**Hand-over note: motorised three-axis positioning stage for teaching labs**

I visited a supplier that equips university automation labs. Students there dispense adhesive on, and probe, flat samples that stay wired to bench instruments. They need a motorised benchtop stage that positions a tool over the work in three directions. Expected volume is 60 a year.

What they need:

- Field 100 mm across and 80 mm front to back, with 100 mm of lift.
- Tool up to 5 kg, its centre of mass up to 60 mm ahead of its mounting face.
- 200 mm/s on every axis; return to a point within 0.05 mm from either side.
- Work and fixture up to 5 kg and 12 mm high.
- Their fixtures and tools bolt down with M6 on a 25 mm grid; the fixtures use a 150 x 150 mm hole field.
- It bolts to a 600 x 600 mm breadboard, also M6 at 25 mm, inside their own interlocked guard, 650 mm high inside. Only leads may overhang.
- Two people carry it: 50 kg at most.
- 220 V supply, motors 600 W together. Drives, controller and emergency stop go in the customer's cabinet; leads unplug at the stage.
- The tool must not sink when power fails.
- Dry room, but small screws and adhesive drops fall about. They must not reach the guideways.
- Their technician greases and repairs it with hand tools.
- Earthing to IEC 60204-1.

Cost to make should stay under 3,500 euro without the cabinet. They compare us with bare kits, so it matters.

For whoever quotes: we are a general machine builder with turning, sheet metal, welding, milling, routing and printing in house. Suppliers nearby do castings, extrusions, grinding, moulding, coating, circuit boards and catalogue motion parts.

---

## What the tool and a runaway ask for

The moving masses are estimates until weighed: 2.3 kg for the vertical carriage, 9.5 kg for the cross carriage with its vertical slide, 11.4 kg for the rest of the moving frame. With a 5 kg tool, the vertical axis lifts (2.3 + 5) x 9.81 = 72 N, and the lowest axis moves 28 kg.

Lifting is easy. The hard case is a student's program that drives an axis into its end at full speed. That sizes stops and screws.

I give each axis 20 mm more working travel than asked, 120 x 100 x 120 mm, so a needle mounted 10 mm off centre still covers the field.

## Moving over wired work

| Question | Options | Choice |
|---|---|---|
| What moves | Moving table: drags the instrument leads. Arm on one post: 17 kg at 237 mm puts 40 N m on that post. Bridge on two feet | Bridge over a fixed table |
| Drive | Direct belt, 60 mm a turn: 2π x 0.64 / 0.06 = 67 N, too little to hold 72 N. Plain screw, 16 x 5: 2 m/s of rubbing at full speed. Ball screw | Ball screw, 16 x 5 |
| Vertical motor | Folded beside the slide by a belt: lower, but more parts. In line: 572 mm high | In line; the guard allows 650 |
| Slide covers | Bellows: only 15 mm at each end to fold into, and the stops need that. Fixed sheet | Fixed sheet with overlapping edges |
| Frame | Castings: a pattern for each of some twenty shapes, and machining still to do. Plate | Doweled plate |

The table is 346 mm wide and passes between side plates 354 apart. A cross plate under the table reaches out through slots in the table box to carry the bridge's feet, and one central screw drives it. The cross slide is set back 71 mm, so the vertical screw stands within 1 mm of the middle of the feet.

Each slide's length is a sum: two 16 mm end blocks, two 15 mm stops, a 160 mm saddle and 132 mm of stroke make 354. The vertical slide then ends 16 mm above the table.

## One drive train, three times

Cost and spares both favour one motor size, screw, bearing set and guide size throughout.

- **Motor:** 200 W servo, 0.64 N m rated, 1.9 N m peak. Three use the permitted 600 W.
- **Thrust:** 2π x 0.9 x 0.64 / 0.005 = 720 N rated, 2,150 N peak.
- **Speed:** 200 / 5 = 40 turns a second, or 2,400 rpm of the motor's 3,000.
- **Holding:** the vertical motor has a 1.27 N m brake. At the nut that is 2π x 1.27 / 0.005 = 1,600 N against 72 N.
- **Guides:** two 15 mm rails and four blocks an axis. On the cross slide, the tool (5 kg, 170 mm ahead of the rails) and both carriages with the vertical slide (11.8 kg, about 65 mm ahead) make about 16 N m; over rails 90 apart that is some 90 N a block. Such blocks are rated above 10 kN.

The screws are rolled, class C7, not ground, to save money. Oversize balls preload the nut, because the motor's encoder can't see play there. An angular contact pair fixes each screw at the motor end; the far bearing floats.

A nut forced off its screw's axis wears. Its housing is therefore free to shift sideways on pins in slots before it is tightened. Height can't float, so bearing blocks, nut housings, rail risers and slide beds are held to ±0.02 mm in height.

## Stopping before metal meets metal

Limit sensors trip 4 mm before the polyurethane buffers. An axis holds an estimated 1.7 J at full speed, mostly in rotor and screw; 720 N stops it in 2.4 mm.

If the drive keeps pushing at peak torque, the buffer, about 1,150 N/mm, gives 4.4 mm and 5.1 kN. On a slide's end block that acts 53 mm above the back, with four M5 screws at 10 mm: 5.1 x 53 / 10 / 4 = 6.8 kN each, or 475 MPa. Stainless A2-70 yields at 450, so these screws are class 12.9.

In the wall slots the cross plate is necked. At its full 100 mm width it would have 3 mm left at the slot's end, less than the buffer gives.

## A bridge that settles

Stopping in 2.4 mm is 8.3 m/s², so 17 kg pushes the bridge sideways with about 142 N. Each 15 mm side plate, free over the 110 mm between foot and slide, leans 71 x 110³ / (12 x 69,000 x 28,125) = 0.004 mm. Stiffness doesn't set its thickness: the right one must take a centring ring 11.8 mm deep and the motor's 3 mm pilot in one bore. The cross plate's necks, 76 x 12 mm, bend more than the side plates, so the time to settle is to be tested.

## Materials and processes for sixty a year

| Pieces | Material | Process and what it asks |
|---|---|---|
| Base plate | Aluminium 6061-T6 | Routed, as it is too wide for our mill; top skimmed last |
| Table, walls, bridge, slide and bearing parts | Aluminium 6061-T6 | Milled from plate or bar; fitting faces and bores cut in one set-up |
| Centring rings; bearing spacers | Aluminium; stainless 303 | Turned |
| Slide covers, X roof, lead covers, sensor flags | Stainless 304, 1 and 1.5 mm | Laser cut, folded where needed |
| Connector box, lid, brackets | Steel S235, 2 and 3 mm | Laser cut, folded, powder coated |
| Sensor board | FR4 | Etched and assembled |

Motors, screws, guides, bearings, couplings, sensors, buffers, chains and handles are bought.

## Leads that can be changed singly

Three round sockets on a box behind the table take motor power, encoder signals, and sensors with the brake. Seven leads run through the lower chain and four go on through the upper. The chains' bars open, so one lead can be changed with its plugs on; only the vertical motor's power and brake leads share a plug and are changed together. Each motor has its own earth core; box and lid are bonded, and a stud takes a second protective conductor.

## Building and greasing

1. Rails, Y screw and walls, with the Y motor, go on the base, then the cross plate with the left side plate, then the table.
2. The cross slide is built on the bench with the right side plate on it, lowered in and pushed left onto its pins.
3. The X roof, the vertical slide, the other two motors, box, chains and leads follow.

Pins set the left side plate. The right one follows the slide's length, so the slide isn't forced between two fixed plates. Guide blocks are greased from the side: Y through the wall slots, X and Z with the side covers off. X's upper cover comes off after the roof, with the chain above it unscrewed at its fixed end and lifted. A needle nozzle reaches each nut with no part of the stage removed; only a tool, fixture or plug that covers its hole must come off.

## Check against the brief

The model that follows doesn't yet have the wider chains, stronger bearing covers and bare earth contacts asked for below, and they hold up its release.

| Target | Verdict |
|---|---|
| Field 100 x 80, lift 100 | Met: 120 x 100 x 120 |
| 5 kg tool, 200 mm/s | Met: the weight takes 72 N of 720, which leaves 648 N for friction, preload and acceleration; 2,400 rpm of 3,000 |
| Return within 0.05 mm | To be tested |
| Work 5 kg, 12 mm high | Met: 16 mm under the slide; table sags about 0.02 mm |
| M6 at 25 mm | Met: 7 x 7 holes on the table, 5 x 5 on the tool plate |
| Breadboard 600 x 600, height 650 | Met: 550 x 550 x 572; bolt holes 450 or 375 mm apart across and 450 deep, all multiples of 25 |
| 50 kg | Estimated 45 kg, to be weighed; four handles |
| 220 V, 600 W | Met: three 200 W motors |
| No sinking without power | The brake holds, 1,600 N against 72. How far the tool sinks while it closes isn't shown: to be worked out from its closing time before release, then tried on each machine |
| Guideways kept clean | Z met: its 5.5 mm gaps stand upright and an end block closes the top, so what falls passes them. X met: small parts would drop from above into the 5.5 mm gap between its front and side covers, so a sheet roof on the side plates covers that gap, 5 mm clear of the moving saddle. Its rear lip ends 1.5 mm above the side cover, so that little can roll in behind. Y met from above with unused table holes plugged, as they go right through: 49 M6 x 6 set screws are packed with each stage, with a thread patch so that none works its way down. The wall slots, 216 x 16 mm, stay open at the sides: try whether a bouncing screw gets in, and add brush strips if it does |
| Grease and repair by hand | Met for greasing, motors and leads; a new rail also needs a dial gauge |
| Earthing | Missed until the chains are exchanged, as they bend the motors' earth cores too, and until the anodised faces at the motors and the box's earth screw get bare contact; then to be tested |
| 3,500 euro | Not costed: prices for bought and made parts at 60 a year must be added up before release. Rolled screws, one drive train and plain plate serve it |

Weak spots, of which all but the first stay open:

- Work taller than 16 mm must stand ahead of the vertical slide.
- The chains bend the power leads to only 4 to 5 diameters, so the leads are high-flex and count as wearing parts. They also carry the motors' 220 V and earth, so both chains must be exchanged for ones with a wider bend, worked out from what the leads' maker allows in constant motion; that may take more room.
- The wall slots can pinch a finger; the stage depends on the customer's guard, so the buyer must be asked whether its interlock takes the torque off all three drives.
- A runaway at peak torque loads the bearing covers to about 210 MPa, close to yield. They need a stronger material.

design.py (build123d, millimetres) builds the pieces and their assembly, and ends with product, the parts list, where each made piece names the folder of its shop programs. Its other words: bodies: what moves as one, the first standing still; joins: how the copies of a body hold; joints: a tree, each at 0 in the pose drawn; flexible: thin and springy; stops: copies that meet at the end of a range; loops: pins that close a linkage; couples: gears, screws, belts and cables; cables: drawn only; order: each copy with the way it comes from, and how far; show: about six seconds of the product at work; carries: the load of its use; yearly: how many are made in a year; spec: the ratings, loads, sizes and flows of such a product; drives: what moves each axis; tools: tool points with their payload; unit: two parts of one bought reducer or screw; tolerances: datums, sizes and fits that matter, by piece. Part 1 of 4:

FILE: design.py
"""Three-axis gantry positioning stage: a bridge (Y) travels over a fixed table and carries a cross slide (X) and a vertical slide (Z)."""
import math
from collections import defaultdict, namedtuple
from functools import cache

from build123d import *


# ------------------------------------------------------------------ holes
UP, DOWN, RIGHT, LEFT, BACK, FRONT = (0, 0, 1), (0, 0, -1), (1, 0, 0), (-1, 0, 0), (0, 1, 0), (0, -1, 0)
PITCH = {2: 0.4, 2.5: 0.45, 3: 0.5, 4: 0.7, 5: 0.8, 6: 1.0}
CLEARANCE = {2: 2.4, 2.5: 2.9, 3: 3.4, 4: 4.5, 5: 5.5, 6: 6.6}
COUNTERBORE = {4: 7.6, 5: 9.5, 6: 10.6}
CAP_HEAD = {2: (3.8, 1.5), 2.5: (4.5, 2), 3: (5.5, 2.5), 4: (7, 3), 5: (8.5, 4), 6: (10, 5)}  # ISO 4762: head, key
BUTTON_HEAD = {3: (5.7, 1.65, 2), 4: (7.6, 2.2, 2.5)}  # ISO 7380: head, height, key
LOW_HEAD_H = 3.5  # DIN 7984 M5
DOWEL_D, DOWEL_L, DOWEL_SEAT, DOWEL_SLIP = 4, 10, 6, 4.6
DOWEL_TIGHT, DOWEL_FREE, DOWEL_DRILL, DOWEL_FLOAT = 3.98, 4.02, 3.8, 2
CLINCH_HOLE = 4.2
LEAD_IN, BORE_LEAD_IN = 0.3, 0.5
POINT = 0.3  # height of a 118 degree drill point, in diameters

Holes = namedtuple("Holes", "kind d spots into depth through sink run", defaults=(False, 0, None))


def tapped(m, spots, depth, into=DOWN, through=False):
    return Holes("tap", m, spots, into, depth, through)


def clear(m, spots, depth, into=DOWN, sink=0):
    """Clearance holes for a screw of size m, counterbored by sink."""
    return Holes("clear", m, spots, into, depth, True, sink)


def plain(d, spots, depth, into=DOWN):
    return Holes("plain", d, spots, into, depth, True)


def dowel_seats(spots, into=DOWN, through=0):
    return Holes("ream", DOWEL_TIGHT, spots, into, through or DOWEL_SEAT, bool(through))


def dowel_slips(spots, into=DOWN):
    return Holes("ream", DOWEL_FREE, spots, into, DOWEL_SLIP)


def dowel_slots(spots, way, into=DOWN, run=DOWEL_FLOAT, depth=DOWEL_SLIP):
    """Milled slots, in which a pin is free along `way`."""
    return Holes("slot", DOWEL_FREE, spots, into, depth, run=tuple(Vector(way).normalized() * run))


def dowel_pair(name, spots, into=DOWN):
    """A round hole and a slot that points at it, so that two pins go in at any error of their pitch."""
    first, second = spots
    return {name: dowel_slips([first], into), name + " slot": dowel_slots([second], Vector(second) - Vector(first), into)}


def both(*values):
    return [side * v for v in values for side in (-1, 1)]


def row(count, pitch, middle=0):
    return [middle + pitch * (k - (count - 1) / 2) for k in range(count)]


def grid(xs, ys, zs):
    xs, ys, zs = (v if isinstance(v, (list, tuple)) else [v] for v in (xs, ys, zs))
    return [(x, y, z) for x in xs for y in ys for z in zs]


def drill_size(holes):
    return {"tap": round(holes.d - PITCH.get(holes.d, 0), 2), "ream": DOWEL_DRILL, "clear": CLEARANCE.get(holes.d), "plain": holes.d}[holes.kind]


def drill_depth(holes):
    """Depth of a blind hole's full drill diameter: room under the tap or the reamer."""
    return holes.depth + (2 * PITCH[holes.d] if holes.kind == "tap" else 0.6)


# ------------------------------------------------------------------ axes
X_STROKE, Y_STROKE, Z_STROKE = 132, 110, 132  # buffer to buffer; 120, 100 and 120 are worked, and the limits trip just beyond
X_POSE, Y_POSE, Z_POSE = -7, -17, -12  # from the middle of each stroke
GRID = 25  # M6 optical-table grid
LEAD, RATED_TORQUE, PEAK_TORQUE, EFFICIENCY, SPEED = 5, 0.64, 1.9, 0.9, 200
PAYLOAD_KG = 5

# ------------------------------------------------------------------ drive train, alike on all axes
# A slide's frame: x along the screw toward the motor, y across, z out from the back of its bed.
AXIS_H, RAIL_SEAT, CARRIAGE_H = 30, 20, 48  # screw axis, rail seat, top of the guide blocks
RAIL_L, RAIL_W, RAIL_H, RAIL_SINK = 320, 15, 15, 5.3  # HGR15
RAIL_HOLES = row(6, 60)
GUIDE_L, GUIDE_BODY, GUIDE_W, GUIDE_H, GUIDE_GAP, GUIDE_HOLES, GUIDE_AT = 61.4, 39.4, 34, 28, 4.3, 26, 45  # HGH15CA
NIPPLE_H, NIPPLE_AT, NIPPLE_L, Y_NIPPLE_TILT = 20, 9.5, 12, 15  # greased from the side: X and Z with the side covers off, Y through the walls' slots
DATUM_AT, DATUM_IN = [-GUIDE_AT, 27], (GUIDE_W + DOWEL_D) / 2  # two pins under a carriage lie against the blocks of one rail
SCREW_D, NUT_D, NUT_L, NUT_FLANGE_D, NUT_FLATS, NUT_FLANGE_T, NUT_CIRCLE = 16, 28, 42, 48, 40, 10, 38  # SFU1605 to DIN 69051
# A needle nozzle reaches each nut's nipple with nothing taken off: Z through the tool plate's grid and X through the back of its
# bed, each 25 past its middle; Y through the middle column of the table's grid.
GREASE_WAY = 6.6
NUT_BOLTS = [(NUT_CIRCLE / 2 * math.cos(math.radians(a)), NUT_CIRCLE / 2 * math.sin(math.radians(a))) for a in (-45, 0, 45, 135, 180, 225)]
SCREW_TAIL, TAIL_SHOULDER, FIXED_SHOULDER, THREAD_FROM, THREAD_TO, SCREW_END = -173, -162, 110, 128, 140, 152
FIXED_BORE, FIXED_D, TAIL_BORE, TAIL_D, BEARING_W = 12, 28, 10, 26, 8  # 7001 pair and 6000
CLIP_GROOVE, CLIP_D, CLIP_T = 7, 14, 0.9  # DIN 6799
SPACER_D, SPACER_BORE, SPACER_L, LOCKNUT_W, LOCKNUT_L = 16.5, 12.05, 5.5, 19, 8
COUPLING_AT, COUPLING_D, COUPLING_L, COUPLING_HUB, COUPLING_BORE, COUPLING_SCREW = 141, 29, 32, 11, 10, 9.5
MOTOR_W, MOTOR_FLANGE, MOTOR_PILOT, MOTOR_PILOT_L, MOTOR_CIRCLE, MOTOR_SHAFT, MOTOR_SHAFT_L = 60, 7, 50, 3, 70, 11, 30  # 60 mm servo flange
MOTOR_BOLT = MOTOR_CIRCLE / 2 * math.cos(math.radians(45))
STATOR_L, BRAKE_L, CAP_L, CAP_BOSS, MOTOR_RELIEF, ROTOR_D = 54, 32, 13, 2, 10.5, 29
CAP_LUG, CAP_LUG_AT, CAP_LUG_PLAY = (5, 3, 3.5), -16.5, 0.5  # the encoder's cap is let into each side of the case
POWER_PLUG_AT, POWER_PLUG_L, POWER_PLUG_W, PLUG_H, ENCODER_PLUG_W = 36, 24, 20, 11, 18
# A buffer's pad gives about 1150 N/mm. It stops an axis from full speed, 1.7 J, in 2.5 against rated thrust and in 4.4 against the peak.
BUFFER_L, BUFFER_W, BUFFER_T, BUFFER_PLATE_W, BUFFER_PLATE_T, BUFFER_SCREWS = 15, 50, 10, 72, 2, both(31)
SENSOR_OUT, SENSOR_W, SENSOR_H, SENSOR_TAB, SENSOR_HOLE, SENSOR_HOLES, SENSOR_TAIL = 25, 13.6, 15.5, 3, 8, 7, 18  # beside the rail
FLAG_L, FLAG_FOOT, FLAG_DROP, FLAG_HOLE, FLAG_HOLES, TRIP = 20, 21, 18, 13, 10, 4  # a limit trips 4 before the buffer
GROOVE_OUT, GROOVE_W, GROOVE_DEPTH, BAY_AT, BAY_L, BAY_W = 14, 7, 4, 38, 24, 16.5  # for the sensors' leads, with a bay behind each sensor
BAY_OUT = GROOVE_OUT + (BAY_W - GROOVE_W) / 2
LEAD_COVER_IN, LEAD_COVER_OUT, LEAD_COVER_RIM, WINDOW_OUT, WINDOW_W, WINDOW_R = 8.5, 32.5, 4, 24, 10, 2
SOCKET_OUT, SOCKET_UP, SOCKET_W, SOCKET_H, SOCKET_R, SOCKET_EARS = 21, 5.5, 10, 13, 3, 20
SOCKET_FLANGE, SOCKET_BACK, SOCKET_THREAD, SOCKET_L, ELBOW_H, ELBOW_L = 2, -10, 8, 9, 19.5, 22  # M8 x 1 connector
MATE_W, MATE_CUT, MATE_FLANGE, MATE_BACK, MATE_HOOD, MATE_GRIP = 11, 11.3, 14, 8, 8, 8  # latched connectors


def sensor_spots(stroke):
    return row(3, stroke / 2 - TRIP + FLAG_L / 2)


def bay_spots(stroke):
    return [u + BAY_AT for u in sensor_spots(stroke)]


def buffer_taps(height):
    return tapped(4, grid(BUFFER_SCREWS, height, 0), 7.5, UP)


def guide_spots(gauge):
    """The sixteen screws of four guide blocks: along, across."""
    return [(u + du, v + dv) for u in both(GUIDE_AT) for v in both(gauge / 2) for du in both(GUIDE_HOLES / 2) for dv in both(GUIDE_HOLES / 2)]


def sensor_taps(stroke, across, z):
    return tapped(3, grid([u + SENSOR_HOLE for u in sensor_spots(stroke)], row(2, SENSOR_HOLES, across), z), 7)


# Pieces on a screw's axis are drawn with z along it, x across the slide and y out from its bed.
HOUSING_W, HOUSING_L, HOUSING_TOP, HOUSING_BOTTOM = 50, 40, CARRIAGE_H - AXIS_H, -20
HOUSING_BORE = NUT_D + 0.02  # pilots the nut; the housing's dowels slide across in slots, so it finds the screw's axis
HOUSING_SCREWS, HOUSING_ACROSS = 12, 20
NUT_HOUSING_HOLES = {
    "nut": tapped(5, [(x, y, 0) for x, y in NUT_BOLTS], 12, UP),
    "carriage": tapped(5, grid(both(HOUSING_ACROSS), HOUSING_TOP, row(2, 2 * HOUSING_SCREWS, HOUSING_L / 2)), 11, FRONT),
    "dowels": dowel_seats(grid(both(HOUSING_ACROSS), HOUSING_TOP, HOUSING_L / 2), FRONT)}

BLOCK_W, BLOCK_L, BLOCK_TOP, BLOCK_THROAT, BLOCK_SCREWS, BLOCK_DOWELS, BLOCK_DOWEL_AT = 54, 21, 17, 23, 21, 12, 4.5  # bearing block
CENTRE_HEIGHT_BAND = 0.02  # plus or minus, from a block's foot to its bearing seat, as on a BK12 support unit, and on each height under a nut
FIXED_SEAT = 2 * BEARING_W - 0.5  # the outer rings stand proud, so the cover clamps them at any tolerance
BLOCK_AT = FIXED_SHOULDER + FIXED_SEAT - BLOCK_L
LID_W, LID_T, LID_BORE, LID_SCREWS = 34, 5, 20, 13  # bearing cover
BEARING_COVER_HOLES = {"screws": clear(3, grid(both(LID_SCREWS), both(LID_SCREWS), LID_T), LID_T)}


def bearing_block_holes(foot):
    return {"cover": tapped(3, grid(both(LID_SCREWS), both(LID_SCREWS), BLOCK_L), 8),
            "screws": clear(5, grid(both(BLOCK_SCREWS), BLOCK_TOP, BLOCK_L / 2), BLOCK_TOP + foot, FRONT, 6.5),
            "dowels": dowel_slips(grid(both(BLOCK_DOWELS), -foot, BLOCK_DOWEL_AT), BACK)}


# ------------------------------------------------------------------ the X and Z slides
SLIDE_L, SLIDE_W, END_T, GAUGE = 354, 160, 16, 90
BED_L, BED_W, LEDGE_W, LEDGE_H, CHANNEL_W, FLOOR_T = SLIDE_L - 2 * END_T, 156, 5.5, 2, 56, 8
BED_SCREWS, BED_DOWELS, BED_SCREW_H = both(34, 68), both(56), 10
SHEET, COVER_T = 1, 1.5
COVER_W, COVER_H, COVER_FOLD, COVER_R, COVER_SCREWS = 134, 61, 5.5, 1.5, both(37.5)
COVER_PLAY = 0.6  # a cover is so much shorter than the room between the faces at its ends
COVER_L = SLIDE_L - COVER_PLAY
SIDE_COVER_H, SIDE_COVER_LIP, SIDE_COVER_R, SIDE_COVER_L, SIDE_COVER_SCREWS = 50, 13, 2, BED_L - COVER_PLAY, row(3, 120)
SHOULDER_H, CROWN_W, END_CHAMFER, COUPLING_ROOM, PILOT_BORE, PILOT_DEPTH = 52, 130, 3, 36, 50.02, 4
END_BOLTS, END_DOWELS = grid(both(45), both(12.5), 0), both(45)  # the dowels square each slide
BUFFER_H = CARRIAGE_H + BUFFER_T / 2
PLATE_W, PLATE_T, PLATE_CHAMFER, PLATE_ROWS, PLATE_SCREWS = 160, 8, 3, both(74.5), row(4, 40)
SADDLE_W, SADDLE_T, SADDLE_CROWN, WING_FROM, WING_UNDER, WING_WEB, WING_TOP = 130, 10, 126, 68.5, 3, 6.5, 14
POCKET_L, POCKET_W, POCKET_DEPTH = 14, 40, 4  # room for the nut's flange and nipple
POCKET_AT = -HOUSING_L / 2 - NUT_FLANGE_T / 2
SLIDE_H = CARRIAGE_H + WING_TOP + PLATE_T
SIDE_T, MOUNT_W, MOUNT_CHAMFER = 15, 108, 6
MOTOR_AT = SLIDE_L / 2 + SIDE_T
RING_D, RING_BORE, RING_L = 49.98, 40, 15.8  # centres the motor's plate on the end block
# A roof over the gap that the X saddle's upper wing runs in. It stands on the side plates, between the X chain and the Z bed;
# its rear and its screws are measured from the X screw's axis.
ROOF_L, ROOF_W, ROOF_LIP, ROOF_REAR, ROOF_SCREW, SLEEVE_L = SLIDE_L + 2 * SIDE_T, 22, 6, -16, -23, 5

# ------------------------------------------------------------------ base, table and bridge
BASE_W, BASE_D, BASE_T, BASE_R, BASE_CHAMFER = 550, 550, 15, 15, 1
# Two patterns of M6, 450 and 375 wide, each for a 25 mm optical table: one or the other is used.
BENCH_HOLES = grid(both(225, 187.5), row(2, 450, BASE_D / 2), BASE_T) + grid(-225, row(2, 150, BASE_D / 2), BASE_T)
BENCH_HOLES += grid(187.5, [275, 350], BASE_T)  # between wall and chain
HANDLE_X, HANDLE_Y, HANDLE_L, HANDLE_W, HANDLE_H, HANDLE_PITCH, HANDLE_SEAT = 251.5, 71, 112, 17, 36, 96, 7
HANDLES = grid(both(HANDLE_X), [HANDLE_Y, BASE_D - HANDLE_Y], BASE_T)
TABLE_W, TABLE_D, TABLE_T, TABLE_GRID_Y, WALL_H, WALL_T, REBATE = 346, 378, 8, 112, 63, 12, 2
WALL_X, END_WALL_L, WALL_TOP = (TABLE_W - WALL_T) / 2, TABLE_W - 2 * (WALL_T - REBATE), BASE_T + WALL_H
END_WALL_TOP, SIDE_WALL_TOP, CORNER_SCREWS = row(4, 90), [15, 65, 295, TABLE_D - 15], [16, 47]
END_WALL_FOOT, SIDE_WALL_FOOT, WALL_DOWELS, TABLE_DOWELS = both(90), row(3, 140, TABLE_D / 2), row(2, 200, TABLE_D / 2), [40, 330]
Y_MIDDLE, SLOT_L, SLOT_DEPTH, CORNER_R = 180, 216, 16, 3.5
Y_GAUGE, Y_AXIS_Z = 240, 46
Y_FLOOR, Y_SCREW_MIDDLE = Y_AXIS_Z - AXIS_H, TABLE_D - MOTOR_AT
RISER_H, RISER_IN, RISER_OUT, RISER_ROW = Y_FLOOR + RAIL_SEAT - BASE_T, 13, 33, 25
RISER_SCREWS, RISER_DOWELS = [0, *both(78, 140)], both(110)
TAIL_BLOCK_L, TAIL_BLOCK_LIP = 14, 2
CROSS_T, CROSS_W, CROSS_D, FOOT_W, FOOT_SCREWS, FOOT_DOWELS = 12, 310, 160, 100, row(3, 38), both(19)
CROSS_Z, BRIDGE_Y, SIDE_X = Y_FLOOR + CARRIAGE_H, Y_MIDDLE + Y_POSE, (SLIDE_L + SIDE_T) / 2
STRIKERS = (WALL_T + BUFFER_L - Y_MIDDLE + Y_STROKE / 2, TABLE_D - WALL_T - BUFFER_L - Y_MIDDLE - Y_STROKE / 2)  # they meet the buffers on the end walls
STRIKER_W, NECK_L, NECK_RELIEF = 75, 20, 12  # in the walls' slots the cross plate is necked, which leaves the buffers 13 to give
RELIEF_W, RELIEF_DEPTH = 8, 4  # grooves under the table's grid: a clamp's screw may go in 13 deep
Y_NUT_AT, FOOT_WAY = -25, 11  # the nut's nipple lies ahead of the tool plate; a driver reaches the right foot through the base
X_AXIS_Z, SET_BACK, Z_MIDDLE = 266, 71, 279  # the X screw lies SET_BACK behind the middle of the bridge's feet
X_AXIS_Y = BRIDGE_Y + SET_BACK
Z_BOLTS, Z_DOWELS = grid(row(2, 144, X_AXIS_Z - Z_MIDDLE), both(68), 0), grid(0, both(33), 0)  # Z bed to adapter
X_BACK = X_AXIS_Y + AXIS_H
Z_BACK = X_BACK - SLIDE_H
SIDE_FOOT = CROSS_Z + CROSS_T - X_AXIS_Z
SIDE_FRONT, SIDE_CHAMFER, FRONT_KNEES, REAR_KNEES, KNEE_R = -37, 10, (-120, -31), (-139, -90), 7
Y_SOCKET = (Y_GAUGE / 2 + SOCKET_OUT, Y_AXIS_Z + SOCKET_UP - BASE_T)

# ------------------------------------------------------------------ cable chains
LINK, LINK_H, LINK_W, LINK_ROOM, LINK_WALL, LINK_PIN, LINK_PLAY = 34, 22, 28, 20, 2, 6, 0.2
LINK_BEND, LINK_BACKLASH, END_BEND = 90, 5, 38  # degrees at each pin, and at the pin over the bracket
LINK_END_L, LINK_FOOT, LINK_SOLE, LINK_HOLE, LINK_FAR_HOLE, LINK_HOLES = 33, 2.5, 0.5, 13, 25, both(5)
Y_CHAIN_X = 215
# headings: of the links that move; meet: the pin between the lower and the upper run; sag: degrees until the lower run lies down
Chain = namedtuple("Chain", "frame anchor lying headings end meet sag hole")
X_CHAIN = Chain(Pos(0, X_AXIS_Y, 0), ((SLIDE_L - END_T) / 2 - LINK_HOLE, X_AXIS_Z + (SLIDE_W + LINK_H) / 2 + LINK_SOLE), 6, [180, 175, 117, 102, 26, 6, 0], (-40, 442.5), 2, 2.2, LINK_HOLE)
Y_CHAIN = Chain(Pos(Y_CHAIN_X, 0, 0) * Rot(0, 0, 90), (337, BASE_T + LINK_H / 2 + LINK_SOLE), 6, [170, 166, 92, 54, 37, 26, 14, 3], (210, 147.5), 2, 0, LINK_FAR_HOLE)
BRACKET_T, BRACKET_R, SHELF_FROM, SHELF_L, SHELF_PAST = 3, 3, 4, 32, 16
X_BRACKET_AT = (X_CHAIN.end[0] + SHELF_FROM, Z_BACK, X_CHAIN.end[1] - LINK_H / 2)
X_BRACKET_REACH, X_BRACKET_DROP, X_BRACKET_SCREWS = X_AXIS_Y - Z_BACK, 28, [(8, -18), (24, -18)]
Y_BRACKET_AT = (MOTOR_AT, Y_CHAIN.end[0] + SHELF_FROM, Y_CHAIN.end[1] - LINK_H / 2 - BRACKET_T)
Y_BRACKET_REACH, Y_BRACKET_H, Y_BRACKET_EAR, Y_BRACKET_EAR_FROM, Y_BRACKET_SCREWS = Y_CHAIN_X - MOTOR_AT, 26, 32, 7, [(-25, 17), (-7, 17)]
# Each lead's diameter, and its lane in the chains (across, toward the inside of the bend).
LEADS = {"z power": (6, -6.3, -4.5), "z encoder": (5, -6.5, 3), "z brake": (4.5, -1.6, 3), "z sensors": (4, -0.7, -4.5),
         "x power": (6, 5.8, -4.5), "x encoder": (5, 7, 3), "x sensors": (4, 2.5, 1.5)}
WIRE_D = 2.5
BUNDLE_W, BUNDLE_FROM, BUNDLE_TO, Z_BUNDLE_W, Z_BUNDLE_AT = 19, -7.5, 5.5, 11, -4  # what all the leads fill, and the Z leads alone
TONGUE_L, TIE_AT, TIE_W, TIE_T, CLIP_ABOVE, CLIMB_X = 11, 39.5, 3.6, 1.2, 25, 188  # strain reliefs
BUNDLE_TIE = ((229, 277, 172), (0.25, 0.1, 1), BACK)  # place, heading, inside of the bend

# ------------------------------------------------------------------ connector box
BOX_W, BOX_D, BOX_H, BOX_T, BOX_R = 178, 48, 87, 2, 2
BOX_AT = (151, 430, BASE_T)  # the middle of its rear foot
BOX_FOOT, BOX_LIP, BOX_RELIEF = 32, 19, 5
BOX_END = [(BOX_RELIEF, 0), (BOX_D, 0), (BOX_D, BOX_H - BOX_R), (BOX_D - BOX_R, BOX_H), (BOX_RELIEF, BOX_H)]  # depth, height
PANEL_AT, PANEL_W, PANEL_H, PANEL_FOOT = (12, -20, BOX_T), 32, 42, 39  # the socket bracket
PANEL_SOCKETS = {"z power": (-8, 17), "x power": (8, 17), "z encoder": (-8, 33), "x encoder": (8, 33)}  # depth, height
END_SOCKETS = {"y power": (-39, 66), "y encoder": (-23, 66)}  # in the box's left end
PANEL_SCREWS = grid([16, 32], -3.5, BOX_T)
BOX_SCREWS, EARTH_SCREWS = grid(-72, -24, BOX_T), grid([-36, -22], -26, BOX_T)
BOX_FOOT_HOLES = BOX_SCREWS + EARTH_SCREWS + [(PANEL_AT[0] + x, PANEL_AT[1] + y, BOX_T) for x, y, _ in PANEL_SCREWS]
BOX_LID_SCREWS = grid(row(3, 40), -13, BOX_H)
LUG_T, LUG_L, WASHER_T, STUD_D, STUD_L = 0.8, 16, 0.5, 4, 10
LID_STUD, OUTSIDE_STUD, BOND_LANE = (-40, -BOX_D - BOX_T, 50), (62, -BOX_T, 20), 3 - BOX_D
OUTLETS, CODINGS = {"Power": (-66, 0, 20), "Encoder": (-68, 0, 66), "Sensor": (-31, 0, 20)}, {"Power": 150, "Encoder": 110, "Sensor": 70}
OUTLET_THREAD, OUTLET_HOLE, OUTLET_L, CABLE_PLUG_L = 20, 20.3, 9, 40
GLAND_W, GLAND_H, GLAND_IN, GLAND_OUT, GLAND_LIP, GLAND_SPREAD = 32, 27, 3.5, 6, 2, 1.15
NOTCH_R, LID_NOTCHES = 2, [(Y_CHAIN_X - BOX_AT[0], GLAND_W, GLAND_H), (Y_SOCKET[0] - BOX_AT[0], 18, 52)]  # middle, width, height
BOARD_W, BOARD_H, BOARD_T, BOARD_AT, STANDOFF_L = 130, 30, 1.6, (14, 64), 8
BOARD_HOLES = grid(both(60), both(10), 0) + [(0, -10, 0)]
BOARD_PLUGS, PIN_ROW, HEADER_H = {"cabinet": -36, "y sensors": -4, "z brake": 10, "z sensors": 26, "x sensors": 45}, 6, 7  # upright JST XH

# ------------------------------------------------------------------ hole tables
BASE_HOLES = {
    "bench": clear(6, BENCH_HOLES, BASE_T, sink=7),
    "handles": tapped(6, [(x, y + dy, z) for x, y, z in HANDLES for dy in both(HANDLE_PITCH / 2)], BASE_T, through=True),
    "walls": clear(6, grid(both(WALL_X), SIDE_WALL_FOOT, 0) + grid(END_WALL_FOOT, [WALL_T / 2, TABLE_D - WALL_T / 2], 0), BASE_T, UP, 6.5),
    "risers": tapped(5, grid(both(Y_GAUGE / 2 + RISER_ROW), [Y_MIDDLE + u for u in RISER_SCREWS], BASE_T), 10),
    "blocks": tapped(5, grid(both(BLOCK_SCREWS), [Y_SCREW_MIDDLE + BLOCK_AT + BLOCK_L / 2, Y_SCREW_MIDDLE + SCREW_TAIL + TAIL_BLOCK_L / 2], BASE_T), 10),
    "foot ways": plain(FOOT_WAY, grid(SIDE_X, [BRIDGE_Y + u for u in FOOT_SCREWS], BASE_T), BASE_T),
    "dowels": dowel_seats(grid(both(Y_GAUGE / 2 + RISER_ROW), [Y_MIDDLE + u for u in RISER_DOWELS], BASE_T) + grid(-WALL_X, WALL_DOWELS, BASE_T)
                          + grid(both(BLOCK_DOWELS), [Y_SCREW_MIDDLE + BLOCK_AT + BLOCK_DOWEL_AT, Y_SCREW_MIDDLE + SCREW_TAIL + TAIL_BLOCK_L / 2], BASE_T)),
    "box": tapped(4, [(BOX_AT[0] + x, BOX_AT[1] + y, BASE_T) for x, y, _ in BOX_FOOT_HOLES], 9),
    "chain": tapped(3, grid([Y_CHAIN_X + v for v in LINK_HOLES], Y_CHAIN.anchor[0] + Y_CHAIN.hole, BASE_T), 7)}

TABLE_HOLES = {
    "screws": clear(6, grid(END_WALL_TOP, [WALL_T / 2, TABLE_D - WALL_T / 2], TABLE_T) + grid(both(WALL_X), SIDE_WALL_TOP, TABLE_T), TABLE_T, sink=5),
    "grid": tapped(6, grid(row(7, GRID), row(7, GRID, TABLE_GRID_Y), TABLE_T), TABLE_T, through=True),
    **dowel_pair("dowel", grid(-WALL_X, TABLE_DOWELS, 0), UP)}

# Walls are drawn lying: x along, y up, z through from the inside.
Y_BUFFER_H = Y_FLOOR + BUFFER_H - BASE_T
FRONT_WALL_HOLES = {
    "buffer": buffer_taps(Y_BUFFER_H),
    "table": tapped(6, grid(END_WALL_TOP, WALL_H, WALL_T / 2), 11, FRONT),
    "base": tapped(6, grid(END_WALL_FOOT, 0, WALL_T / 2), 13.5, BACK),
    "left": tapped(6, grid(-END_WALL_L / 2, CORNER_SCREWS, WALL_T / 2), 14, RIGHT),
    "right": tapped(6, grid(END_WALL_L / 2, CORNER_SCREWS, WALL_T / 2), 14, LEFT)}
REAR_WALL_HOLES = {
    **FRONT_WALL_HOLES,
    "motor": tapped(4, grid(both(MOTOR_BOLT), row(2, 2 * MOTOR_BOLT, Y_AXIS_Z - BASE_T), WALL_T), WALL_T, through=True),
    "socket": tapped(3, grid(-Y_SOCKET[0], row(2, SOCKET_EARS, Y_SOCKET[1]), WALL_T), 8)}


def side_wall_holes(side):
    """side: 1 right, -1 left. Only the left wall is pinned, to base and table; the right one closes the box."""
    along = lambda values: [side * v for v in values]
    holes = {"corners": clear(6, grid(along([WALL_T / 2, TABLE_D - WALL_T / 2]), CORNER_SCREWS, WALL_T), WALL_T, sink=6),
             "table": tapped(6, grid(along(SIDE_WALL_TOP), WALL_H, WALL_T / 2), 10.5, FRONT),
             "base": tapped(6, grid(along(SIDE_WALL_FOOT), 0, WALL_T / 2), 13.5, BACK)}
    pins = {"table dowels": dowel_seats(grid(along(TABLE_DOWELS), WALL_H, WALL_T / 2), FRONT), **dowel_pair("dowel", grid(along(WALL_DOWELS), 0, WALL_T / 2), BACK)}
    return holes | (pins if side < 0 else {})


RISER_HOLES = {
    "rail": tapped(4, grid(RAIL_HOLES, 0, RISER_H), 9),
    "screws": clear(5, grid(RISER_SCREWS, -RISER_ROW, RISER_H), RISER_H, sink=9.5),
    "sensors": sensor_taps(Y_STROKE, -SENSOR_OUT, RISER_H),
    **dowel_pair("dowel", grid(RISER_DOWELS, -RISER_ROW, 0), UP)}

Y_FOOT = Y_AXIS_Z - BASE_T
TAIL_BLOCK_HOLES = {
    "screws": clear(5, grid(both(BLOCK_SCREWS), BLOCK_TOP, TAIL_BLOCK_L / 2), BLOCK_TOP + Y_FOOT, FRONT, 6.5),
    "dowels": dowel_slips(grid(both(BLOCK_DOWELS), -Y_FOOT, TAIL_BLOCK_L / 2), BACK)}

Y_FLAG_X = Y_GAUGE / 2 + SENSOR_OUT
CROSS_PLATE_HOLES = {
    "guides": clear(4, [(v, u, CROSS_T) for u, v in guide_spots(Y_GAUGE)], CROSS_T, sink=4.4),
    "datum": dowel_seats(grid(DATUM_IN - Y_GAUGE / 2, DATUM_AT, 0), UP),
    "nut": clear(5, grid(both(HOUSING_ACROSS), row(2, 2 * HOUSING_SCREWS, Y_NUT_AT), CROSS_T), CROSS_T, sink=RELIEF_DEPTH + LOW_HEAD_H + 0.1),
    "nut dowels": dowel_slots(grid(both(HOUSING_ACROSS), Y_NUT_AT, 0), RIGHT, UP),
    "grease": plain(GREASE_WAY, [(0, Y_NUT_AT + POCKET_AT, CROSS_T)], CROSS_T),
    "left foot": clear(6, grid(-SIDE_X, FOOT_SCREWS, 0), CROSS_T, UP, 6.4),
    "right foot": clear(6, grid(SIDE_X, FOOT_SCREWS, 0), CROSS_T, UP, 6.4),
    "foot dowels": dowel_seats(grid(-SIDE_X, FOOT_DOWELS, CROSS_T) + grid(SIDE_X, FOOT_DOWELS[1], CROSS_T), through=CROSS_T),
    "flag": tapped(3, grid(Y_FLAG_X - FLAG_HOLE, both(FLAG_HOLES / 2), 0), 6.5, UP)}


def side_plate_holes(side):
    """Drawn about the X screw's axis: x to the rear, y up, z to the right. The left plate stands on two pins and takes the slide's two.
    The right one is centred and pinned on the slide, and a notch in its foot finds a pin wherever the slide's length puts it."""
    holes = {"slide": clear(6, [(y, x, SIDE_T if side > 0 else 0) for x, y, _ in END_BOLTS], SIDE_T, DOWN if side > 0 else UP, 9),
             "foot": tapped(6, grid([u - SET_BACK for u in FOOT_SCREWS], SIDE_FOOT, SIDE_T / 2), 16, BACK),
             "roof": tapped(3, grid(ROOF_SCREW, SLIDE_W / 2, SIDE_T / 2), 7, FRONT)}
    if side < 0:
        return holes | {"foot dowels": dowel_slips(grid([u - SET_BACK for u in FOOT_DOWELS], SIDE_FOOT, SIDE_T / 2), BACK), **dowel_pair("slide dowel", grid(0, END_DOWELS, SIDE_T))}
    bracket = [(Y_BRACKET_AT[1] + y - X_AXIS_Y, Y_BRACKET_AT[2] + z - X_AXIS_Z, SIDE_T) for y, z in Y_BRACKET_SCREWS]
    return holes | {"slide dowel": dowel_slots([(0, END_DOWELS[1], 0)], BACK, UP),
                    "foot notch": dowel_slots([(FOOT_DOWELS[1] - SET_BACK, SIDE_FOOT + DOWEL_SLIP / 2, 0)], BACK, UP, DOWEL_SLIP, (SIDE_T + DOWEL_D + DOWEL_FLOAT) / 2),
                    "motor": MOTOR_TAPS,
                    "bracket": tapped(4, bracket, SIDE_T, through=True),
                    "socket": tapped(3, grid(row(2, SOCKET_EARS, SIDE_SOCKET[0]), SIDE_SOCKET[1], SIDE_T), 8)}


SLIDE_SOCKET = (-GAUGE / 2 - SOCKET_OUT, SOCKET_UP)
SIDE_SOCKET = (-SLIDE_SOCKET[1], SLIDE_SOCKET[0])
MOTOR_TAPS = tapped(4, grid(both(MOTOR_BOLT), both(MOTOR_BOLT), SIDE_T), 10.5)
MOUNT_HOLES = {"slide": clear(6, [(x, y, SIDE_T) for x, y, _ in END_BOLTS], SIDE_T, sink=9), "dowel": dowel_slots([(END_DOWELS[1], 0, 0)], RIGHT, UP), "motor": MOTOR_TAPS}

BED_HOLES = {
    "rails": tapped(4, grid(RAIL_HOLES, both(GAUGE / 2), RAIL_SEAT), 9),
    "sensors": sensor_taps(X_STROKE, -GAUGE / 2 - SENSOR_OUT, RAIL_SEAT),
    "block": tapped(5, grid(BLOCK_AT + BLOCK_L / 2, both(BLOCK_SCREWS), FLOOR_T), FLOOR_T, through=True),
    "block dowels": dowel_seats(grid(BLOCK_AT + BLOCK_DOWEL_AT, both(BLOCK_DOWELS), FLOOR_T), through=FLOOR_T),
    "mount": clear(5, [(x, y, RAIL_SEAT) for x, y, _ in Z_BOLTS], RAIL_SEAT, sink=7.5),
    **dowel_pair("mount dowel", Z_DOWELS, UP),
    "grease": plain(GREASE_WAY, [(0, 0, FLOOR_T)], FLOOR_T),
    "bracket": tapped(4, [(X_BRACKET_AT[2] + z - Z_MIDDLE, X_POSE - X_BRACKET_AT[0] - x, FLOOR_T) for x, z in X_BRACKET_SCREWS], FLOOR_T, through=True),
    "idle end": tapped(5, grid(-BED_L / 2, BED_SCREWS, BED_SCREW_H), 12, RIGHT),
    "drive end": tapped(5, grid(BED_L / 2, BED_SCREWS, BED_SCREW_H), 12, LEFT),
    "idle dowels": dowel_seats(grid(-BED_L / 2, BED_DOWELS, BED_SCREW_H), RIGHT),
    "drive dowels": dowel_seats(grid(BED_L / 2, BED_DOWELS, BED_SCREW_H), LEFT),
    "near cover": tapped(3, grid(SIDE_COVER_SCREWS, -BED_W / 2, BED_SCREW_H), 6.5, BACK),
    "far cover": tapped(3, grid(SIDE_COVER_SCREWS, BED_W / 2, BED_SCREW_H), 6.5, FRONT)}

CROWN_H = COVER_H - COVER_T - AXIS_H
IDLE_END_HOLES = {
    "bed": clear(5, grid(BED_SCREWS, BED_SCREW_H - AXIS_H, END_T), END_T, sink=6),
    **dowel_pair("bed dowel", grid(BED_DOWELS, BED_SCREW_H - AXIS_H, 0), UP),
    "plate dowels": dowel_seats(grid(END_DOWELS, 0, END_T)),
    "plate": tapped(6, [(x, y, END_T) for x, y, _ in END_BOLTS], END_T, through=True),
    "cover": tapped(4, grid(COVER_SCREWS, CROWN_H, END_T / 2), 9, FRONT),
    "buffer": buffer_taps(BUFFER_H - AXIS_H)}
KEY_WAY_AT = COUPLING_AT + COUPLING_L - COUPLING_HUB / 2 - BED_L / 2  # at the clamp screw; by the rear way a motor is changed with all covers on
DRIVE_END_HOLES = {
    **IDLE_END_HOLES,
    "plate dowels": dowel_seats(grid(END_DOWELS[1], 0, END_T)),
    "socket": tapped(3, grid(SLIDE_SOCKET[0], row(2, SOCKET_EARS, SOCKET_UP), END_T), 8),
    "chain": tapped(3, grid(SLIDE_W / 2, LINK_HOLES, END_T / 2), 7, LEFT),
    "clip": tapped(3, [(CLIP_ABOVE, -AXIS_H, END_T / 2)], 6.5, BACK),
    "key way": clear(5, [(COUPLING_SCREW, CROWN_H, KEY_WAY_AT)], 17, FRONT),
    "rear key way": clear(5, [(-COUPLING_SCREW, -AXIS_H, KEY_WAY_AT)], 17.5, BACK)}
TAIL_SEAT, TAIL_ROOM_D, TAIL_ROOM = 10, 20, 13.5

SADDLE_HOLES = {
    "guides": clear(4, [(u, v, SADDLE_T) for u, v in guide_spots(GAUGE)], SADDLE_T, sink=4.4),
    "nut": clear(5, grid(both(HOUSING_SCREWS), both(HOUSING_ACROSS), SADDLE_T), SADDLE_T, sink=5.6),
    "datum": dowel_seats(grid(DATUM_AT, GAUGE / 2 - DATUM_IN, 0), UP),
    "nut dowels": dowel_slots(grid(0, both(HOUSING_ACROSS), 0), BACK, UP),
    "grease": plain(GREASE_WAY, [(POCKET_AT, 0, SADDLE_T)], SADDLE_T),
    "plate": tapped(4, grid(PLATE_SCREWS, PLATE_ROWS, WING_TOP), WING_TOP - WING_UNDER, through=True),
    "plate dowels": dowel_seats(grid(0, PLATE_ROWS, WING_TOP), through=WING_TOP - WING_UNDER),
    "flag": tapped(3, grid(both(FLAG_HOLES / 2), -GAUGE / 2 - SENSOR_OUT + FLAG_HOLE, 0), 6.5, UP)}

PLATE_HOLES = {
    "screws": clear(4, grid(PLATE_SCREWS, PLATE_ROWS, PLATE_T), PLATE_T, sink=4.2),
    **dowel_pair("dowel", grid(0, PLATE_ROWS, 0), UP)}
TOOL_PLATE_HOLES = {  # the front cover passes 1 behind the plate: a tool's screws go in 8 at most
    **PLATE_HOLES,
    "grid": tapped(6, grid(row(5, GRID), row(5, GRID), PLATE_T), PLATE_T, through=True),
    "squares": tapped(4, [spot for side in (34, 63) for spot in grid(row(2, side), row(2, side), PLATE_T)], PLATE_T, through=True)}
ADAPTER_HOLES = {
    **PLATE_HOLES,
    "slide": tapped(5, [(v, u + Z_MIDDLE - X_AXIS_Z, PLATE_T) for u, v, _ in Z_BOLTS], PLATE_T, through=True),
    "slide dowels": dowel_seats([(v, u + Z_MIDDLE - X_AXIS_Z, PLATE_T) for u, v, _ in Z_DOWELS], through=PLATE_T)}


# ------------------------------------------------------------------ features
def mouths(holes, sunk=0):
    """A place in each hole, so far under its mouth, with z pointing out."""
    into = Vector(holes.into)
    return [Location(Plane(Vector(spot) + into * sunk, x_dir=holes.run, z_dir=-into)) for spot in holes.spots]


def half_section(points):
    """A closed profile of (radius, z), to be revolved about Z."""
    with BuildSketch(Plane.XZ) as profile:
        with BuildLine():
            Polyline(*points, close=True)
        make_face()
    return profile.sketch


def outline(points, plane=Plane.XY):
    with BuildSketch(plane) as profile:
        with BuildLine():
            Polyline(*points, close=True)
        make_face()
    return profile.sketch


def mirrored(half):
    return half + [(-x, y) for x, y in reversed(half)]


def slot_shape(holes):
    with BuildPart() as shape:
        for edge, depth, taper in ((0, holes.depth, 0), (LEAD_IN, LEAD_IN, 45)):
            with BuildSketch():
                SlotCenterToCenter(Vector(holes.run).length, holes.d + 2 * edge)
            extrude(amount=-depth, taper=taper)
    return shape.part


def hole_shape(holes):
    r, core = holes.d / 2, drill_size(holes) / 2
    if holes.kind == "clear":
        points = [(COUNTERBORE[holes.d] / 2, 0), (COUNTERBORE[holes.d] / 2, -holes.sink)] if holes.sink else []
        points += [(core, -holes.sink), (core, -holes.depth)]
    elif holes.kind == "ream":
        points = [(r + LEAD_IN, 0), (r, -LEAD_IN), (r, -holes.depth)]
    else:
        points = [(r, 0), (r, -holes.depth)]
    if holes.through:
        points += [(0, -holes.depth)]
    else:
        points += [(core, -holes.depth), (core, -drill_depth(holes)), (0, -drill_depth(holes) - 2 * POINT * core)]
    with BuildPart() as shape:
        revolve(half_section([(0, 0), *points]), Axis.Z)
    return shape.part


def drill(table):
    for holes in table.values():
        shape = slot_shape(holes) if holes.run else hole_shape(holes)
        with Locations(*mouths(holes)):
            add(shape, mode=Mode.SUBTRACT)


def bore(d, z, depth, at=(0, 0), lead_in=BORE_LEAD_IN):
    """A bore that starts at z with a lead-in and runs depth along z."""
    way = math.copysign(lead_in, depth)
    mouth = [(d / 2 + lead_in, z), (d / 2, z + way)] if lead_in else [(d / 2, z)]
    revolve(Pos(*at) * half_section([(0, z), *mouth, (d / 2, z + depth), (0, z + depth)]), Axis((*at, 0), UP), mode=Mode.SUBTRACT)


def angle_section(legs, t, r, plane):
    """Sheet folded once: its outer corner at the plane's origin, legs (along x, along y) signed."""
    (a, b), (ta, tb) = legs, (math.copysign(t, leg) for leg in legs)
    with BuildSketch(plane) as profile:
        with BuildLine():
            FilletPolyline((a, 0), (0, 0), (0, b), radius=r + t)
            Line((0, b), (ta, b))
            FilletPolyline((ta, b), (ta, tb), (a, tb), radius=r)
            Line((a, tb), (a, 0))
        make_face()
    return profile.sketch


def lead_groove(stroke, plane):
    """Beside a rail that lies on the plane's x axis: the groove for the sensors' leads, and its bays."""
    bays = bay_spots(stroke)
    with BuildSketch(plane) as face:
        with Locations((bays[1], -GROOVE_OUT)):
            Rectangle(bays[-1] - bays[0], GROOVE_W)
        with Locations(*grid(bays, -BAY_OUT, 0)):
            RectangleRounded(BAY_L, BAY_W, CORNER_R)
    return face.sketch


def corners(sketch, *points):
    return [v for v in sketch.vertices() if any(math.dist((v.X, v.Y), p) < 0.01 for p in points)]


ON_FLOOR = (Align.CENTER, Align.CENTER, Align.MIN)
ON_EDGE = (Align.CENTER, Align.MIN)


# ------------------------------------------------------------------ made pieces: base and table
def make_base_plate():
    with BuildPart() as plate:
        with BuildSketch():
            RectangleRounded(BASE_W, BASE_D, BASE_R, align=ON_EDGE)
        extrude(amount=BASE_T)
        chamfer(plate.edges().group_by(Axis.Z)[-1], BASE_CHAMFER)
        drill(BASE_HOLES)
    return plate.part


def make_table():
    with BuildPart() as table:
        with BuildSketch():
            Rectangle(TABLE_W, TABLE_D, align=ON_EDGE)
        extrude(amount=TABLE_T)
        drill(TABLE_HOLES)
    return table.part


def make_front_wall():
    with BuildPart() as wall:
        with BuildSketch():
            Rectangle(END_WALL_L, WALL_H, align=ON_EDGE)
        extrude(amount=WALL_T)
        drill(FRONT_WALL_HOLES)
    return wall.part


def make_rear_wall():
    """Carries the Y motor, a buffer and the Y sensors' socket"""
    with BuildPart() as wall:
        with BuildSketch():
            Rectangle(END_WALL_L, WALL_H, align=ON_EDGE)
            with Locations((0, Y_FOOT)):
                Circle(COUPLING_ROOM / 2, mode=Mode.SUBTRACT)
            with Locations((-Y_SOCKET[0], Y_SOCKET[1])):
                RectangleRounded(SOCKET_W, SOCKET_H, SOCKET_R, mode=Mode.SUBTRACT)
        extrude(amount=WALL_T)
        bore(PILOT_BORE, WALL_T, -PILOT_DEPTH, (0, Y_FOOT))
        drill(REAR_WALL_HOLES)
    return wall.part


def side_wall(side):
    """Slotted for the cross plate; the end walls sit in its rebates."""
    slot_floor = WALL_H - SLOT_DEPTH
    with BuildPart() as wall:
        with BuildSketch() as face:
            with Locations((side * TABLE_D / 2, 0)):
                Rectangle(TABLE_D, WALL_H, align=ON_EDGE)
            with Locations((side * Y_MIDDLE, slot_floor)):
                Rectangle(SLOT_L, SLOT_DEPTH, align=ON_EDGE, mode=Mode.SUBTRACT)
            fillet(corners(face, *[(side * y, slot_floor) for y in row(2, SLOT_L, Y_MIDDLE)]), CORNER_R)
        extrude(amount=WALL_T)
        with BuildSketch():
            with Locations((side * WALL_T / 2, 0), (side * (TABLE_D - WALL_T / 2), 0)):
                Rectangle(WALL_T, WALL_H, align=ON_EDGE)
        extrude(amount=REBATE, mode=Mode.SUBTRACT)
        drill(side_wall_holes(side))
    return wall.part


def make_right_wall():
    return side_wall(1)


def make_left_wall():
    return side_wall(-1)


def make_riser():
    """Lifts a Y rail, which lies on y = 0; the left one, the reference rail, is pushed against the ledge"""
    with BuildPart() as riser:
        section = [(-RISER_OUT, 0), (RISER_IN, 0), (RISER_IN, RISER_H + LEDGE_H), (RAIL_W / 2, RISER_H + LEDGE_H), (RAIL_W / 2, RISER_H), (-RISER_OUT, RISER_H)]
        extrude(outline(section, Plane.YZ), RAIL_L / 2, both=True)
        extrude(lead_groove(Y_STROKE, Plane.XY.offset(RISER_H)), -GROOVE_DEPTH, mode=Mode.SUBTRACT)
        drill(RISER_HOLES)
    return riser.part


# ------------------------------------------------------------------ made pieces: bridge
def make_cross_plate():
    with BuildPart() as plate:
        with BuildSketch() as face:
            Rectangle(CROSS_W, CROSS_D)  # under the table
            chamfer(face.vertices(), PLATE_CHAMFER)
            Rectangle(SLIDE_L + 2 * SIDE_T, FOOT_W)
            with Locations(*grid(both((CROSS_W + NECK_L) / 2), both(FOOT_W / 2), 0)):
                RectangleRounded(NECK_L, 2 * NECK_RELIEF, KNEE_R, mode=Mode.SUBTRACT)
            with Locations((0, STRIKERS[0])):
                Rectangle(STRIKER_W, STRIKERS[1] - STRIKERS[0], align=ON_EDGE)
            fillet(corners(face, *[(x, y) for x in both(STRIKER_W / 2) for y in both(CROSS_D / 2)]), KNEE_R)
        extrude(amount=CROSS_T)
        with Locations(*grid(row(7, GRID), 0, CROSS_T - RELIEF_DEPTH)):
            Box(RELIEF_W, 2 * STRIKERS[1], RELIEF_DEPTH, align=ON_FLOOR, mode=Mode.SUBTRACT)
        with BuildSketch():
            with Locations((0, Y_NUT_AT + POCKET_AT)):
                RectangleRounded(POCKET_W, POCKET_L, CORNER_R)
        extrude(amount=POCKET_DEPTH, mode=Mode.SUBTRACT)
        drill(CROSS_PLATE_HOLES)
    return plate.part


def pilot_bore():
    """Through a motor's plate: the centring ring enters it from one side, the motor from the other."""
    bore(PILOT_BORE, 0, SIDE_T)
    bore(PILOT_BORE, SIDE_T, -SIDE_T)


def side_plate(side):
    toe, heel, top = -SET_BACK - FOOT_W / 2, -SET_BACK + FOOT_W / 2, SLIDE_W / 2
    hollows = [(heel, REAR_KNEES[0]), (SIDE_FRONT, FRONT_KNEES[1])]
    with BuildPart() as plate:
        with BuildSketch() as face:
            Polygon((toe, SIDE_FOOT), (heel, SIDE_FOOT), hollows[0], (AXIS_H, REAR_KNEES[1]), (AXIS_H, top), (SIDE_FRONT + SIDE_CHAMFER, top),
                    (SIDE_FRONT, top - SIDE_CHAMFER), hollows[1], (toe, FRONT_KNEES[0]), align=None)
            fillet(corners(face, *hollows), KNEE_R)  # the cutter's radius
            if side > 0:
                with Locations(SIDE_SOCKET):
                    RectangleRounded(SOCKET_H, SOCKET_W, SOCKET_R, mode=Mode.SUBTRACT)
        extrude(amount=SIDE_T)
        if side > 0:
            pilot_bore()
        drill(side_plate_holes(side))
    return plate.part


def make_right_side_plate():
    return side_plate(1)


def make_left_side_plate():
    return side_plate(-1)


# ------------------------------------------------------------------ made pieces: slides
def make_bed():
    """The slide's back: two rail seats, a ledge for the reference rail and a channel for the nut"""
    with BuildPart() as bed:
        Box(BED_L, BED_W, RAIL_SEAT, align=ON_FLOOR)
        with Locations((0, (GAUGE + RAIL_W + LEDGE_W) / 2, RAIL_SEAT)):
            Box(BED_L, LEDGE_W, LEDGE_H, align=ON_FLOOR)
        with Locations((0, 0, FLOOR_T)):
            Box(BED_L, CHANNEL_W, RAIL_SEAT, align=ON_FLOOR, mode=Mode.SUBTRACT)
        extrude(lead_groove(X_STROKE, Plane((0, -GAUGE / 2, RAIL_SEAT))), -GROOVE_DEPTH, mode=Mode.SUBTRACT)
        drill(BED_HOLES)
    return bed.part

def end_block_face():
    shoulder = SHOULDER_H - AXIS_H
    with BuildSketch() as face:
        Polygon(*mirrored([(SLIDE_W / 2, -AXIS_H), (SLIDE_W / 2, shoulder), (CROWN_W / 2, shoulder), (CROWN_W / 2, CROWN_H)]), align=None)
        fillet(corners(face, *[(x, shoulder) for x in both(CROWN_W / 2)]), CORNER_R)
        chamfer(corners(face, *[(x, shoulder) for x in both(SLIDE_W / 2)]), END_CHAMFER)
        chamfer(face.vertices().group_by(Axis.Y)[-1], COVER_R)
    return face.sketch


def make_drive_end_block():
    with BuildPart() as block:
        extrude(end_block_face(), END_T)
        with BuildSketch():
            Circle(COUPLING_ROOM / 2)
            with Locations(SLIDE_SOCKET):
                RectangleRounded(SOCKET_W, SOCKET_H, SOCKET_R)
        extrude(amount=END_T, mode=Mode.SUBTRACT)
        bore(PILOT_BORE, END_T, -PILOT_DEPTH)
        drill(DRIVE_END_HOLES)
    return block.part


def make_idle_end_block():
    with BuildPart() as block:
        extrude(end_block_face(), END_T)
        bore(TAIL_D, 0, TAIL_SEAT)  # H7 for a 6000 bearing, which floats in it
        bore(TAIL_ROOM_D, 0, TAIL_ROOM, lead_in=0)
        drill(IDLE_END_HOLES)
    return block.part


def make_saddle():
    """Its wings pass between the front cover and the side covers."""
    half = [(SADDLE_W / 2, 0), (SADDLE_W / 2, WING_UNDER), (PLATE_W / 2, WING_UNDER), (PLATE_W / 2, WING_TOP), (WING_FROM, WING_TOP),
            (WING_FROM, WING_WEB), (SADDLE_CROWN / 2, WING_WEB), (SADDLE_CROWN / 2, SADDLE_T)]
    with BuildPart() as saddle:
        extrude(outline(mirrored(half), Plane.YZ), PLATE_W / 2, both=True)
        uprights = saddle.edges().filter_by(Axis.Z).group_by(Axis.Y)
        chamfer(uprights[0] + uprights[-1], PLATE_CHAMFER)
        with BuildSketch():
            with Locations((POCKET_AT, 0)):
                RectangleRounded(POCKET_L, POCKET_W, CORNER_R)
        extrude(amount=POCKET_DEPTH, mode=Mode.SUBTRACT)
        drill(SADDLE_HOLES)
    return saddle.part


def carriage_plate(holes):
    with BuildPart() as plate:
        with BuildSketch() as face:
            Rectangle(PLATE_W, PLATE_W)
            chamfer(face.vertices(), PLATE_CHAMFER)
        extrude(amount=PLATE_T)
        drill(holes)
    return plate.part


def make_tool_plate():
    return carriage_plate(TOOL_PLATE_HOLES)


def make_adapter_plate():
    """Joins the Z bed to the X saddle"""
    return carriage_plate(ADAPTER_HOLES)


def make_motor_mount():
    with BuildPart() as mount:
        with BuildSketch() as face:
            Rectangle(MOUNT_W, MOTOR_W)
            chamfer(face.vertices().group_by(Axis.Y)[-1], MOUNT_CHAMFER)
        extrude(amount=SIDE_T)
        pilot_bore()
        drill(MOUNT_HOLES)
    return mount.part


def make_nut_housing():
    with BuildPart() as housing:
        with BuildSketch() as face:
            with Locations((0, HOUSING_BOTTOM)):
                Rectangle(HOUSING_W, HOUSING_TOP - HOUSING_BOTTOM, align=ON_EDGE)
            chamfer(face.vertices().group_by(Axis.Y)[0], 5)
        extrude(amount=HOUSING_L)
        bore(HOUSING_BORE, 0, HOUSING_L)
        drill(NUT_HOUSING_HOLES)
    return housing.part


def pedestal_face(foot):
    with BuildSketch() as face:
        with Locations((0, -foot)):
            Rectangle(BLOCK_W, foot + BLOCK_TOP, align=ON_EDGE)
    return face.sketch


def bearing_block(foot):
    with BuildPart() as block:
        extrude(pedestal_face(foot), BLOCK_L)
        bore(FIXED_D, BLOCK_L, -FIXED_SEAT)  # H7 for two 7001 bearings
        bore(BLOCK_THROAT, 0, BLOCK_L, lead_in=0)
        drill(bearing_block_holes(foot))
    return block.part


def make_bearing_block():
    return bearing_block(AXIS_H - FLOOR_T)


def make_y_bearing_block():
    return bearing_block(Y_FOOT)


def make_y_tail_block():
    with BuildPart() as block:
        extrude(pedestal_face(Y_FOOT), TAIL_BLOCK_L)
        bore(TAIL_D, TAIL_BLOCK_L, TAIL_BLOCK_LIP - TAIL_BLOCK_L)  # H7 for a 6000 bearing, which floats in it
        bore(TAIL_ROOM_D, 0, TAIL_BLOCK_L, lead_in=0)
        drill(TAIL_BLOCK_HOLES)
    return block.part


def make_bearing_cover():
    with BuildPart() as cover:
        with BuildSketch():
            RectangleRounded(LID_W, LID_W, 3)
            Circle(LID_BORE / 2, mode=Mode.SUBTRACT)
        extrude(amount=LID_T)
        drill(BEARING_COVER_HOLES)
    return cover.part


def ring(outside, inside, length, edge):
    with BuildPart() as part:
        with BuildSketch():
            Circle(outside / 2)
            Circle(inside / 2, mode=Mode.SUBTRACT)
        extrude(amount=length)
        if edge:
            chamfer(part.edges().filter_by(GeomType.CIRCLE), edge)
    return part.part


def make_bearing_spacer():
    return ring(SPACER_D, SPACER_BORE, SPACER_L, LEAD_IN)


def make_centring_ring():
    return ring(RING_D, RING_BORE, RING_L, BORE_LEAD_IN)


# ------------------------------------------------------------------ made pieces: sheet metal and board
COVER_HOLES = grid(both((SLIDE_L - END_T) / 2), COVER_SCREWS, 0)


def make_front_cover():
    """Its outer face is z = 0. It stays on for greasing."""
    with BuildPart() as cover:
        extrude(angle_section((-COVER_W / 2, -COVER_FOLD), COVER_T, COVER_R, Plane.YZ.shift_origin((0, COVER_W / 2, 0))), COVER_L / 2, both=True)
        mirror(about=Plane.XZ)
        with Locations(*COVER_HOLES):
            Hole(CLEARANCE[4] / 2)
        Hole(GREASE_WAY / 2)  # always behind the carriage's plate
    return cover.part


def make_side_cover():
    """Its outer face is z = 0, the outside of its lip y = 0."""
    with BuildPart() as cover:
        extrude(angle_section((SIDE_COVER_H, SIDE_COVER_LIP), SHEET, SIDE_COVER_R, Plane.YZ), SIDE_COVER_L / 2, both=True)
        with Locations(*grid(SIDE_COVER_SCREWS, SIDE_COVER_H - BED_SCREW_H, 0)):
            Hole(CLEARANCE[3] / 2)
    return cover.part


ROOF_HOLES = grid(both(SIDE_X), ROOF_SCREW - ROOF_REAR, 0)


def make_x_roof():
    """Its outer face is z = 0, the outside of its rear lip y = 0."""
    with BuildPart() as roof:
        extrude(angle_section((-ROOF_W, -ROOF_LIP), COVER_T, COVER_R, Plane.YZ), ROOF_L / 2, both=True)
        with Locations(*ROOF_HOLES):
            Hole(CLEARANCE[3] / 2)
    return roof.part


def lead_cover_ends(stroke):
    return sensor_spots(stroke)[0] - LEAD_COVER_RIM, bay_spots(stroke)[-1] + BAY_L / 2 + LEAD_COVER_RIM


def lead_cover(stroke):
    """Shuts the leads in their groove, clear of blocks and flag; the sensors' screws hold it"""
    start, end = lead_cover_ends(stroke)
    with BuildPart() as cover:
        with BuildSketch():
            with Locations((start, -LEAD_COVER_OUT)):
                RectangleRounded(end - start, LEAD_COVER_OUT - LEAD_COVER_IN, WINDOW_R, align=Align.MIN)
            with Locations(*grid(bay_spots(stroke), -WINDOW_OUT, 0)):
                RectangleRounded(BAY_L, WINDOW_W, WINDOW_R, mode=Mode.SUBTRACT)
        extrude(amount=SHEET)
        with Locations(*sensor_taps(stroke, -SENSOR_OUT, SHEET).spots):
            Hole(CLEARANCE[3] / 2)
    return cover.part


def make_lead_cover():
    return lead_cover(X_STROKE)


def make_y_lead_cover():
    return lead_cover(Y_STROKE)


FLAG_SPOTS = grid(both(FLAG_HOLES / 2), FLAG_HOLE + SHEET / 2, SHEET)


def make_sensor_flag():
    with BuildPart() as flag:
        extrude(angle_section((FLAG_FOOT, FLAG_DROP), SHEET, SHEET, Plane.YZ), FLAG_L / 2, both=True)
        with Locations(*FLAG_SPOTS):
            Hole(CLEARANCE[3] / 2)
    return flag.part


X_SHELF_NUTS = grid(LINK_HOLE - SHELF_FROM, [X_BRACKET_REACH + v for v in LINK_HOLES], -BRACKET_T)
Y_SHELF_NUTS = grid([Y_BRACKET_REACH + v for v in LINK_HOLES], Y_CHAIN.hole - SHELF_FROM, 0)


def make_x_chain_bracket():
    with BuildPart() as bracket:
        extrude(angle_section((X_BRACKET_REACH + SHELF_PAST, -X_BRACKET_DROP), BRACKET_T, BRACKET_R, Plane.YZ), SHELF_L, dir=RIGHT)
        with Locations(*X_SHELF_NUTS):
            Hole(CLINCH_HOLE / 2)
        with Locations(*[Plane((x, 0, z), z_dir=BACK) for x, z in X_BRACKET_SCREWS]):
            Hole(CLEARANCE[4] / 2)
    return bracket.part
